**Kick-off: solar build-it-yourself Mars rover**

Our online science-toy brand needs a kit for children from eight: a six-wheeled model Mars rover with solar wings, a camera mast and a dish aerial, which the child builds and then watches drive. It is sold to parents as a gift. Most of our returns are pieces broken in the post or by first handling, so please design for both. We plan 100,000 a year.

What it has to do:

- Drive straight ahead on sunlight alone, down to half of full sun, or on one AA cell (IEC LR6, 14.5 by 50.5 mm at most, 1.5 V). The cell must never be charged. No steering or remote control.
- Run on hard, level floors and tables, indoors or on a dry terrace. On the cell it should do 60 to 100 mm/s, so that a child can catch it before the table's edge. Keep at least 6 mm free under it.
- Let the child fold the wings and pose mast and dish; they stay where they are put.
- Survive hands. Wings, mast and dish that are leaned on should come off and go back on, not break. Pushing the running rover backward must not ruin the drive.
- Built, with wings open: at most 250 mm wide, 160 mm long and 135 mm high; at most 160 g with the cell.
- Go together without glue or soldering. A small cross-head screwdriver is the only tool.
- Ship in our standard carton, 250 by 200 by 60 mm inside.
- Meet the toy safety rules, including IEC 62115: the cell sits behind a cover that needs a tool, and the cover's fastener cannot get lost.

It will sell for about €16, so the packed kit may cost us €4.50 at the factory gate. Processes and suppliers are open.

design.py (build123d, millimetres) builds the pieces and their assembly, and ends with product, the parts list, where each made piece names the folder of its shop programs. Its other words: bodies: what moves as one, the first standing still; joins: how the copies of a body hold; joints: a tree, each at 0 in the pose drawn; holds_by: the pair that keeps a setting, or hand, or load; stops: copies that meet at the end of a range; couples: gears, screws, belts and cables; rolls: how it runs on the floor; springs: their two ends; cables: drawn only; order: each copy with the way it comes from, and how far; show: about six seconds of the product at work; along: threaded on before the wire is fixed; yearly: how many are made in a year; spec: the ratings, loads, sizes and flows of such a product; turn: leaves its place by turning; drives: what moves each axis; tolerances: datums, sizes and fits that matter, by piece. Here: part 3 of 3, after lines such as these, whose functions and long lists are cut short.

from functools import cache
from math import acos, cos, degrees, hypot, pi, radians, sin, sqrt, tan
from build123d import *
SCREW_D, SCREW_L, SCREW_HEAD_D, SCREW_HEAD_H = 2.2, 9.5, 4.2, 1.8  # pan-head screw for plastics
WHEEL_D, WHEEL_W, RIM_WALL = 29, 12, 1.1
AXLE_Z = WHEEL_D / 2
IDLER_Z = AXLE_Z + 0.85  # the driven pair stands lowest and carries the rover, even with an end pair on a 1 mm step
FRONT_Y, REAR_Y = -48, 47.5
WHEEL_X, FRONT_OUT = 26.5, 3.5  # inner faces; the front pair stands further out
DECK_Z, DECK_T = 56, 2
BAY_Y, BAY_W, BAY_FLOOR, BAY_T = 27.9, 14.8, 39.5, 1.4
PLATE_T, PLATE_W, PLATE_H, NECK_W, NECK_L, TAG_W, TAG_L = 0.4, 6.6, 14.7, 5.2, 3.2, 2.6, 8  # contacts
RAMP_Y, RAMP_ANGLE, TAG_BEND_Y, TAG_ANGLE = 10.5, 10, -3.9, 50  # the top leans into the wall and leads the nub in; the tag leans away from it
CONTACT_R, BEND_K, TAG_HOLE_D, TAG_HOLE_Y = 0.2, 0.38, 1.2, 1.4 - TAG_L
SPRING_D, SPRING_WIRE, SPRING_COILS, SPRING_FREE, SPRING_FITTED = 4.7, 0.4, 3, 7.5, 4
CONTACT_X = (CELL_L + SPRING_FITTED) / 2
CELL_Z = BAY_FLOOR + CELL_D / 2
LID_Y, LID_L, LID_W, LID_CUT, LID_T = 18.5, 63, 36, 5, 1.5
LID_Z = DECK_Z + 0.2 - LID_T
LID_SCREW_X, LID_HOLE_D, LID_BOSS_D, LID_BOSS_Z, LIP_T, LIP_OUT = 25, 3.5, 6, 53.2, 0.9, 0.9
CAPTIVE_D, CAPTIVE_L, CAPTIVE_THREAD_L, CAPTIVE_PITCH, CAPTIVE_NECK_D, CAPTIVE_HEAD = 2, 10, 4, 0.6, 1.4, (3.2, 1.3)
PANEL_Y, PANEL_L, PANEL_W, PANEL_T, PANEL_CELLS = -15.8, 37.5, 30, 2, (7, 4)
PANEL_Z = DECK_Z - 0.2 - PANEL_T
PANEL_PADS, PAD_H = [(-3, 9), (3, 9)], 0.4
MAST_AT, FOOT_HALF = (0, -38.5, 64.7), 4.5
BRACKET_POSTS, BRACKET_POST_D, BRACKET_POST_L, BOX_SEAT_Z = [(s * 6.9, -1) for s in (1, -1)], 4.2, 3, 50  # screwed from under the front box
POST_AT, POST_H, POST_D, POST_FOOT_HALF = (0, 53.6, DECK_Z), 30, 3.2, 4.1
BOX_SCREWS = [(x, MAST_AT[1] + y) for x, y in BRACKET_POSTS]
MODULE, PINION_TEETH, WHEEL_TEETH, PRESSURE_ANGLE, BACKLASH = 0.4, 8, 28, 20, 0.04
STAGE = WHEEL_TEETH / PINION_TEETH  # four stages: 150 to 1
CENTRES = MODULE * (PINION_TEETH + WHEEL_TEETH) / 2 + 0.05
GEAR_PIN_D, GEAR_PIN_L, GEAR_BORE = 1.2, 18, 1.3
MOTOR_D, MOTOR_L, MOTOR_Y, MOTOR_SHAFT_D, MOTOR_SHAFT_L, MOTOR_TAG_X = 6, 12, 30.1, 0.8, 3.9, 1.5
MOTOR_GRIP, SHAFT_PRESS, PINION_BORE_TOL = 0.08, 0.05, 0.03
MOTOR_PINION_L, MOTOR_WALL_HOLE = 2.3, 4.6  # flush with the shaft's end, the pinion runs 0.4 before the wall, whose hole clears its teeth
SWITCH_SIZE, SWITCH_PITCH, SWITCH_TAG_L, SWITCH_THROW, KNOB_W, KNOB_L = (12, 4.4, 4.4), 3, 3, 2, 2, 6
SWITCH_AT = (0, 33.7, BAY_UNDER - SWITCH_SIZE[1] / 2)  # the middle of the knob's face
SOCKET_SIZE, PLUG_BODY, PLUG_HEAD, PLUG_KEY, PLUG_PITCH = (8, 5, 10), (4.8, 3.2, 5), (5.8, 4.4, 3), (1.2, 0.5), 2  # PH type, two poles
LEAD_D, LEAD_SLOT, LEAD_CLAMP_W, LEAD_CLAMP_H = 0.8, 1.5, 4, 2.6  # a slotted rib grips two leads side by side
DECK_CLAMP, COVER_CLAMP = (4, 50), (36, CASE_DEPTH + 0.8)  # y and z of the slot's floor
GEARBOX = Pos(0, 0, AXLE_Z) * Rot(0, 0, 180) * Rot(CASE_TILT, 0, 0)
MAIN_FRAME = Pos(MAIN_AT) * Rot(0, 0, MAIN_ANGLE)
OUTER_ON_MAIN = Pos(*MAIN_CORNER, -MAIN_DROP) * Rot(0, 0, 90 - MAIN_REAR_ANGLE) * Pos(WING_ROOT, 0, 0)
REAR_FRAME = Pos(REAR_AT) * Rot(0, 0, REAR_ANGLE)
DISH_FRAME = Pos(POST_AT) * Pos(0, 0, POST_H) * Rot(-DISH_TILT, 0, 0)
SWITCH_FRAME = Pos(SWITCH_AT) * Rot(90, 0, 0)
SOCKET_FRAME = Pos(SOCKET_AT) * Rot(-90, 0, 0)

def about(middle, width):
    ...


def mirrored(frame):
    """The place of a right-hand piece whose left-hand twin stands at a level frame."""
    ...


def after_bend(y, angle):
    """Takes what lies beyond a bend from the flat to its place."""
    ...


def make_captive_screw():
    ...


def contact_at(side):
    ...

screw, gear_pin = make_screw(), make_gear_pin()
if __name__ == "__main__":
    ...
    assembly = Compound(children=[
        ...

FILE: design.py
        Pos(*BOX_SCREWS[1], BOX_SEAT_Z) * Rot(180, 0, 0) * screw,  # Screw-6
        Pos(LID_SCREW_X, LID_Y, LID_Z) * make_captive_screw(),  # Lid screw-1
    ])

SLATE, WHITE, ORANGE, BLUE, GREY = "#35566e plastic", "#e6e6e6 plastic", "#e8641b plastic", "#1f9fe6 translucent plastic", "#8c8c8c plastic"
MOULDINGS = {
    SLATE: ["Deck", "Idle wheel", "Driven wheel"],
    WHITE: ["Body", "Battery lid", "Front box", "Mast bracket", "Mast", "Dish post", "Dish", "Dish feed", "Aerial base", "Mock sensor"],
    ORANGE: ["Left leg mount", "Right leg mount", "Left leg frame", "Right leg frame", "Aerial tip"],
    BLUE: [f"{side} {kind} wing" for side in ("Left", "Right") for kind in ("main", "outer", "rear")],
    GREY: ["Gear case", "Gear cover"],
}


def made(name, material, finish):
    return {"folder": name.lower().replace(" ", "_"), "material": material, "finish": finish}


def point(frame, *at):
    return [round(v, 3) for v in (frame * Pos(*at)).position]


def way(frame, *direction):
    return [round(b - a, 4) for a, b in zip(frame.position, (frame * Pos(*direction)).position)]


def hinge(name, on, frame, axis, **more):
    return {"name": name, "type": "hinge", "on": on, "moves": name, "at": point(frame, 0, 0, 0), "axis": way(frame, *axis), **more}


def step(*copies, come=(0, 0, 1), travel=30):
    return {"put": list(copies), "from": list(come), "travel": travel}


def roll_in(gear, shaft, back=1.2, rise=0.45, lean=2):
    """A gear is brought up to the pinion that drives it, and rolls down it into its seats."""
    mesh = point(GEARBOX, 0, shaft * CENTRES + MODULE * WHEEL_TEETH / 2 + 0.1, 0)
    return {"put": [gear], "turn": {"at": mesh, "axis": list(LEFT), "angle": 15}, "path": [way(GEARBOX, 0, -back, rise), way(GEARBOX, 0, -lean, 20)]}


def group(name, first, *steps):
    return {"group": name, "steps": [{"put": first}, *steps]}


def lead(colour, *points):
    """A 30 AWG lead through (point, direction) pairs."""
    return {"d": LEAD_D, "finish": f"{colour} plastic", "through": [["chassis", list(at), list(to)] for at, to in points]}


# Each wing: its name, what it hangs on, the clip's copy, its frame, and how far it folds.
MAIN_FOLD, OUTER_FOLD, REAR_FOLD = 186, 180, 184
MAST_SWING, POST_SWING, DISH_SWING = (-99, 93), (0, 172), (-113, 78)
WINGS = [
    (f"{side.lower()} {kind} wing", on or f"{side.lower()} main wing", "Deck-1" if on else f"{side} main wing-1", frame if hand > 0 else mirrored(frame), hand, fold)
    for side, hand in (("Left", 1), ("Right", -1))
    for kind, on, frame, fold in (("main", "chassis", MAIN_FRAME, MAIN_FOLD), ("outer", None, MAIN_FRAME * OUTER_ON_MAIN, OUTER_FOLD), ("rear", "chassis", REAR_FRAME, REAR_FOLD))
]
FOLD_FIRST = {
    "left main wing": {"left outer wing": OUTER_FOLD},
    "right main wing": {"right outer wing": OUTER_FOLD},
    "left rear wing": {"dish post": 90},
}
IDLERS = [(f"{side} {end} wheel", hand, y) for side, hand in (("left", 1), ("right", -1)) for end, y in (("front", FRONT_Y), ("rear", REAR_Y))]
SHAFTS = [("third gear", "Compound gear-1"), ("second gear", "Compound gear-2"), ("crown gear", "Crown gear-1")]
LEFT, RIGHT, UP, DOWN, AHEAD, ASTERN = (1, 0, 0), (-1, 0, 0), (0, 0, 1), (0, 0, -1), (0, -1, 0), (0, 1, 0)
OUT_OF_CASE, UP_THE_CASE, DOWN_THE_CASE = way(GEARBOX, 0, 0, 1), way(GEARBOX, 0, 1, 0), way(GEARBOX, 0, -1, 0)

CELL_PLUS, CELL_MINUS = [point(contact_at(side) * after_bend(TAG_BEND_Y, -TAG_ANGLE), 0, TAG_HOLE_Y, PLATE_T / 2) for side in (1, -1)]
SWITCH_SOLAR, SWITCH_COMMON, SWITCH_CELL = [point(SWITCH_FRAME, x, 0, SWITCH_SIZE[2] + SWITCH_TAG_L) for x in (-SWITCH_PITCH, 0, SWITCH_PITCH)]
SOCKET_MINUS, SOCKET_PLUS = [point(SOCKET_FRAME, x, 0, SOCKET_SIZE[2]) for x in about(0, PLUG_PITCH)]
PLUG_MINUS, PLUG_PLUS = [point(SOCKET_FRAME, x, 0, -PLUG_HEAD[2]) for x in about(0, PLUG_PITCH)]
IN_DECK_CLAMP = [((x, DECK_CLAMP[0], DECK_CLAMP[1] - LEAD_D), ASTERN) for x in about(0, LEAD_SLOT - LEAD_D)]
IN_COVER_CLAMP = [(point(GEARBOX, -x, COVER_CLAMP[0], COVER_CLAMP[1] + LEAD_D), DOWN_THE_CASE) for x in about(0, LEAD_SLOT - LEAD_D)]
SOLAR_MINUS, SOLAR_PLUS = [(x, PANEL_Y + y, PANEL_Z - PAD_H) for x, y in PANEL_PADS]
MOTOR_MINUS, MOTOR_PLUS = [point(GEARBOX, x, MOTOR_Y + MOTOR_L + 1.4, 0) for x in (MOTOR_TAG_X, -MOTOR_TAG_X)]

STALL_TORQUE = 0.011  # N m at the axle
MOTOR = "coreless DC motor 6 x 12, 1.5 V, 8000 rpm"
SWITCH = "slide switch, one pole, on-off-on, 12 x 4.4, 30 V 0.3 A"
product = {
    "name": "Solar DIY Mars rover kit (toy)",
    "yearly": 100000,
    "pieces": {
        **{name: made(name, "ABS", finish) for finish, names in MOULDINGS.items() for name in names},
        **{name: made(name, "acetal (POM)", "#f2efe4 plastic") for name in ("Pinion", "Crown gear", "Compound gear", "Output gear", "Sleeve")},
        "Axle": made("Axle", "cold-heading steel C10C", "nickel"),  # lead-free, as a toy's parts must be
        "Battery contact": made("Battery contact", "steel DC01", "nickel"),
        "Contact spring": made("Contact spring", "spring steel", "nickel"),
        "Foam tape": made("Foam tape", "foam", "black foam"),
        "Motor": {"bought": MOTOR, "finish": "nickel", "material": "steel", "grams": 1.6},
        "Motor shaft": {"bought": MOTOR, "finish": "stainless steel", "material": "steel", "grams": 0.06},
        "Switch": {"bought": SWITCH, "finish": "nickel", "material": "steel", "grams": 0.6},
        "Switch knob": {"bought": SWITCH, "finish": "black plastic", "material": "PA6", "grams": 0.1},
        "Socket": {"bought": "in-line socket, PH type, 2 poles at 2 mm, keyed, 2 A", "finish": "white plastic", "material": "PA6", "grams": 0.4},
        "Motor plug": {"bought": "plug, PH type, 2 poles at 2 mm, keyed, 2 A", "finish": "white plastic", "material": "PA6", "grams": 0.2},
        "Solar cell": {"bought": "resin-coated solar panel 37.5 x 30, 2 V 65 mA", "finish": "#1b1f3a plastic", "material": "FR4", "grams": 3.8},
        "AA cell": {"bought": "CELL AA", "grams": 23},
        "Gear pin": {"bought": f"ISO2338 {GEAR_PIN_D}x{GEAR_PIN_L}"},
        "Screw": {"bought": f"TAPPING {SCREW_D}x{SCREW_L}", "finish": "blackened steel"},
        "Lid screw": {
            "bought": f"captive pan-head screw for plastics {CAPTIVE_D} x {CAPTIVE_L}, plain neck, blunt tip",
            "finish": "blackened steel",
            "material": "steel",
            "grams": 0.2,
            "threads": [{"male": True, "d": CAPTIVE_D, "pitch": -CAPTIVE_PITCH, "from": [0, 0, CAPTIVE_THREAD_L - CAPTIVE_L], "to": [0, 0, -CAPTIVE_L]}],
        },
    },
    "bodies": {
        "chassis": ["Body-1"],
        "drive axle": ["Axle-1", "Output gear-1", "Sleeve-1", "Sleeve-2", "Driven wheel-1", "Driven wheel-2"],
        **{name: [copy] for name, copy in SHAFTS},
        "rotor": ["Motor shaft-1", "Pinion-1"],
        **{name: [f"Idle wheel-{k + 1}"] for k, (name, _, _) in enumerate(IDLERS)},
        **{name: [f"{name.capitalize()}-1"] for name, *_ in WINGS},
        "mast": ["Mast-1"],
        "dish post": ["Dish post-1"],
        "dish": ["Dish-1", "Dish feed-1"],
        "switch": ["Switch knob-1"],
    },
    "joins": [
        ["Pinion-1", "Motor shaft-1", "press"],
        *[[copy, "Axle-1", "press"] for copy in ("Output gear-1", "Sleeve-1", "Sleeve-2", "Driven wheel-1", "Driven wheel-2")],
        ["Gear cover-1", "Gear case-1", "snap"],
        *[[copy, "Deck-1", "snap"] for copy in ("Switch-1", "Socket-1")],
        ["Motor plug-1", "Socket-1", "press"],
        *[[f"Battery contact-{k}", "Deck-1", "snap"] for k in (1, 2)],  # the barbs plough through the slots and catch under the floor
        ["Contact spring-1", "Battery contact-2", "solder"],
        *[[f"Foam tape-{k}", other, "glue"] for k in (1, 2) for other in ("Deck-1", "Solar cell-1")],
        *[[f"{side} leg frame-1", f"{side} leg mount-1", "snap"] for side in ("Left", "Right")],
        *[[copy, "Deck-1", "snap"] for copy in ("Aerial base-1", "Mock sensor-1")],
        ["Aerial tip-1", "Aerial base-1", "snap"],
        ["Dish feed-1", "Dish-1", "press"],
        *[[f"{name.capitalize()}-1", clip, "snap"] for name, _, clip, *_ in WINGS],
        *[[f"Idle wheel-{k + 1}", f"{'Left' if hand > 0 else 'Right'} leg frame-1", "snap"] for k, (_, hand, _) in enumerate(IDLERS)],
        ["Mast-1", "Mast bracket-1", "snap"],
        ["Dish post-1", "Deck-1", "snap"],
        ["Dish-1", "Dish post-1", "snap"],
    ],
    "joints": [
        hinge("drive axle", "chassis", Pos(0, 0, AXLE_Z), LEFT),
        *[hinge(name, "chassis", GEARBOX * Pos(0, (k + 1) * CENTRES, 0), RIGHT) for k, (name, _) in enumerate(SHAFTS)],
        hinge("rotor", "chassis", GEARBOX * Pos(0, MOTOR_Y, 0), ASTERN),
        *[hinge(name, "chassis", Pos(hand * (WHEEL_X + WHEEL_W / 2), y, IDLER_Z), LEFT) for name, hand, y in IDLERS],
        *[
            hinge(name, on, frame, (0, -hand, 0), range=[0, fold], holds_by=[f"{name.capitalize()}-1", clip], after=FOLD_FIRST.get(name, {}))
            for name, on, clip, frame, hand, fold in WINGS
        ],
        hinge("mast", "chassis", Pos(MAST_AT), RIGHT, range=list(MAST_SWING), holds_by=["Mast-1", "Mast bracket-1"]),
        hinge("dish post", "chassis", Pos(POST_AT), RIGHT, range=list(POST_SWING), holds_by=["Dish post-1", "Deck-1"]),
        hinge("dish", "dish post", DISH_FRAME, RIGHT, range=list(DISH_SWING), holds_by=["Dish-1", "Dish post-1"]),
        {"name": "switch", "type": "slide", "on": "chassis", "moves": "switch", "at": list(SWITCH_AT), "axis": list(LEFT), "range": [-SWITCH_THROW, SWITCH_THROW], "holds_by": ["Switch knob-1", "Switch-1"]},
    ],
    "stops": [
        *[{"joint": name, "at": 0, "between": [f"{name.capitalize()}-1", clip]} for name, _, clip, *_ in WINGS],
        {"joint": "dish post", "at": 0, "between": ["Dish post-1", "Deck-1"]},
    ],
    "couples": [
        {"follows": "third gear", "drive": "drive axle", "ratio": -STAGE, "between": ["Compound gear-1", "Output gear-1"]},
        {"follows": "second gear", "drive": "third gear", "ratio": -STAGE, "between": ["Compound gear-2", "Compound gear-1"]},
        {"follows": "crown gear", "drive": "second gear", "ratio": -STAGE, "between": ["Crown gear-1", "Compound gear-2"]},
        {"follows": "rotor", "drive": "crown gear", "ratio": -STAGE, "between": ["Pinion-1", "Crown gear-1"]},
    ],
    # 8000 rpm / 150 = 53 rpm, or 81 mm/s; 0.12 mN m at stall x 150 x 0.6 = 11 mN m
    "drives": [{"joint": "drive axle", "by": ["Motor-1", "Motor shaft-1"], "rated": 0.003, "peak": STALL_TORQUE, "speed": 320}],
    "rolls": {
        "along": list(AHEAD),
        "wheels": [["drive axle", "Driven wheel-1"], ["drive axle", "Driven wheel-2"], *[[name, f"Idle wheel-{k + 1}"] for k, (name, _, _) in enumerate(IDLERS)]],
        "driven_by": "drive axle",
    },
    "springs": [{"copy": "Contact spring-1", "from": ["chassis", [-CONTACT_X, BAY_Y, CELL_Z]], "to": ["chassis", [SPRING_FITTED - CONTACT_X, BAY_Y, CELL_Z]]}],
    # Supplies: the solar cell, 2 V 65 mA, and the AA cell, 1.5 V. The motor takes 25 mA running and 90 mA stalled.
    # The switch joins the motor's plus to one supply or to neither (off), so the cell is never charged; all minus leads meet at the spring contact.
    # The deck comes wired from the factory, and the gearbox with its plug on 100 mm leads: the builder solders nothing, and plugs them together before closing the body.
    "cables": [
        lead("red", (SOLAR_PLUS, DOWN), ((2, -2, 49.2), ASTERN), IN_DECK_CLAMP[1], ((0.5, 12, 43), (0, 0.5, -1)), ((-2.5, 20, 35.8), ASTERN), (SWITCH_SOLAR, ASTERN)),  # solar cell to switch
        lead("black", (SOLAR_MINUS, DOWN), ((-2, -2, 49.2), ASTERN), IN_DECK_CLAMP[0], ((-4, 12, 43), (-0.5, 0.5, -1)), ((-16, 19, 34), RIGHT), ((-22.3, 22.5, 35.5), (-0.3, 1, 0)), (CELL_MINUS, (-1, 0.6, -1))),  # solar cell to minus
        lead("red", (CELL_PLUS, (-1, 0.6, 1)), ((18.5, 31.5, 33.5), (-1, 0, -0.4)), ((10.5, 28, 31), (-1, -1, 0)), ((6, 24, 31), RIGHT), ((3, 22.5, 34), UP), (SWITCH_CELL, ASTERN)),  # AA cell to switch
        lead("red", (SWITCH_COMMON, AHEAD), ((0, 23, 33), DOWN), ((4, 25.5, 29.7), (1, 1, 0)), ((12.5, 27.5, 32.5), UP), (SOCKET_PLUS, AHEAD)),  # switch to socket
        lead("black", (SOCKET_MINUS, ASTERN), ((10.5, 30.5, 33), (0, 0.3, -1)), ((4, 32, 30.5), RIGHT), ((-18.5, 31.5, 33.5), (-1, 0, 0.4)), (CELL_MINUS, (-1, -0.6, -1))),  # socket to minus
        lead("red", (MOTOR_PLUS, UP_THE_CASE), (point(GEARBOX, -1, 46.2, 3), OUT_OF_CASE), IN_COVER_CLAMP[1], ((1, -6, 39), (0, 1, -0.4)), ((-7, 16, 28), (0, 1, -1)), ((4, 16, 21), LEFT), ((12.5, 4, 31), UP), (PLUG_PLUS, ASTERN)),  # motor to plug
        lead("black", (MOTOR_MINUS, UP_THE_CASE), (point(GEARBOX, 1, 46.2, 3), OUT_OF_CASE), IN_COVER_CLAMP[0], ((-1, -6, 39), (0, 1, -0.4)), ((-9, 16, 28), (0, 1, -1)), ((3, 17, 19.5), LEFT), ((10.5, 4, 31), UP), (PLUG_MINUS, ASTERN)),  # motor to plug
    ],

    "order": [
        group("motor", ["Motor-1", "Motor shaft-1"], step("Pinion-1", come=DOWN_THE_CASE, travel=8)),
        group("axle", ["Axle-1"], step("Sleeve-1", come=RIGHT, travel=35), step("Output gear-1", come=LEFT, travel=45), step("Sleeve-2", come=LEFT, travel=35)),
        *[group(name, [f"Gear pin-{k + 1}"], step(copy, come=LEFT, travel=20)) for k, (name, copy) in enumerate(SHAFTS)],
        group(
            "gearbox",
            ["Gear case-1"],
            step("@motor", come=OUT_OF_CASE),
            roll_in("@crown gear", 3, back=1.5, rise=0, lean=14),
            roll_in("@second gear", 2),
            roll_in("@third gear", 1),
            roll_in("@axle", 0),
            step("Gear cover-1", come=OUT_OF_CASE),
        ),
        group("minus contact", ["Battery contact-2"], step("Contact spring-1", come=LEFT, travel=8)),
        group(
            "deck",
            ["Deck-1"],
            step("Battery contact-1"),
            step("@minus contact"),
            step("Foam tape-1", "Foam tape-2"),
            step("Solar cell-1"),
            step("Switch-1", "Switch knob-1", come=DOWN, travel=15),
            step("Socket-1", come=DOWN, travel=15),
            step("Mast bracket-1"),
            step("Front box-1", come=DOWN),
            step("Screw-5", "Screw-6", come=DOWN),
            step("Motor plug-1", come=AHEAD, travel=10),
        ),
        *[group(f"{side.lower()} leg", [f"{side} leg frame-1"], step(f"Idle wheel-{k}", f"Idle wheel-{k + 1}", come=inward, travel=15)) for side, k, inward in (("Left", 1, RIGHT), ("Right", 3, LEFT))],
        group("dish", ["Dish-1"], step("Dish feed-1", come=way(DISH_FRAME, 0, 0, 1), travel=10)),
        {"put": ["Body-1"]},
        step("@gearbox", travel=45),
        step("Left leg mount-1", "Right leg mount-1"),
        step("@deck"),
        step("Screw-1", "Screw-2", "Screw-3", "Screw-4", come=DOWN, travel=45),
        step("Driven wheel-1", come=LEFT, travel=15),
        step("Driven wheel-2", come=RIGHT, travel=15),
        step("@left leg", come=LEFT),
        step("@right leg", come=RIGHT),
        step("Mast-1", come=ASTERN, travel=12),
        step("Aerial base-1", "Mock sensor-1"),
        step("Aerial tip-1"),
        step("Dish post-1"),
        step("@dish", come=way(DISH_FRAME, 0, 0, 1), travel=10),
        *[step(f"{name.capitalize()}-1", travel=10) for name, *_ in WINGS],
        step("AA cell-1"),
        {"put": ["Battery lid-1"], "turn": {"at": [-LID_L / 2, LID_Y, DECK_Z], "axis": list(AHEAD), "angle": 22}, "path": [[0.15, 0, 0], [0, 0, 20]]},
        step("Lid screw-1"),  # its thread cuts through the lid's keeper, and comes out under it
    ],
    "show": [
        {"move": {"left outer wing": 150, "right outer wing": 150, "left rear wing": 70, "right rear wing": 70, "mast": 50, "dish post": 45}, "seconds": 1},
        {"move": {"left main wing": 70, "right main wing": 70}, "seconds": 0.7},
        {"move": {**{name: 0 for name, *_ in WINGS}, "mast": 0, "dish post": 0}, "seconds": 1.3},
        {"move": {"dish": -25, "switch": SWITCH_THROW}, "seconds": 0.5},
        {"move": {"drive axle": 800}, "seconds": 2.5, "steady": True},
    ],
    # Only its grip on the motor's shaft drives the pinion, so its bore is held closer than other moulded holes.
    "tolerances": {"Pinion": {"features": [{"at": [0, 0, MOTOR_PINION_L / 2], "size": [-PINION_BORE_TOL, PINION_BORE_TOL]}]}},
    # The mass is an estimate: 120 g and the AA cell.
    "spec": {"size": [225, 140, None], "grams": 143, "volts": 1.5, "watts": 0.05, "ip": 20, "use": "toy", "loads": [{"joint": "drive axle", "newton_metres": STALL_TORQUE}]},
}
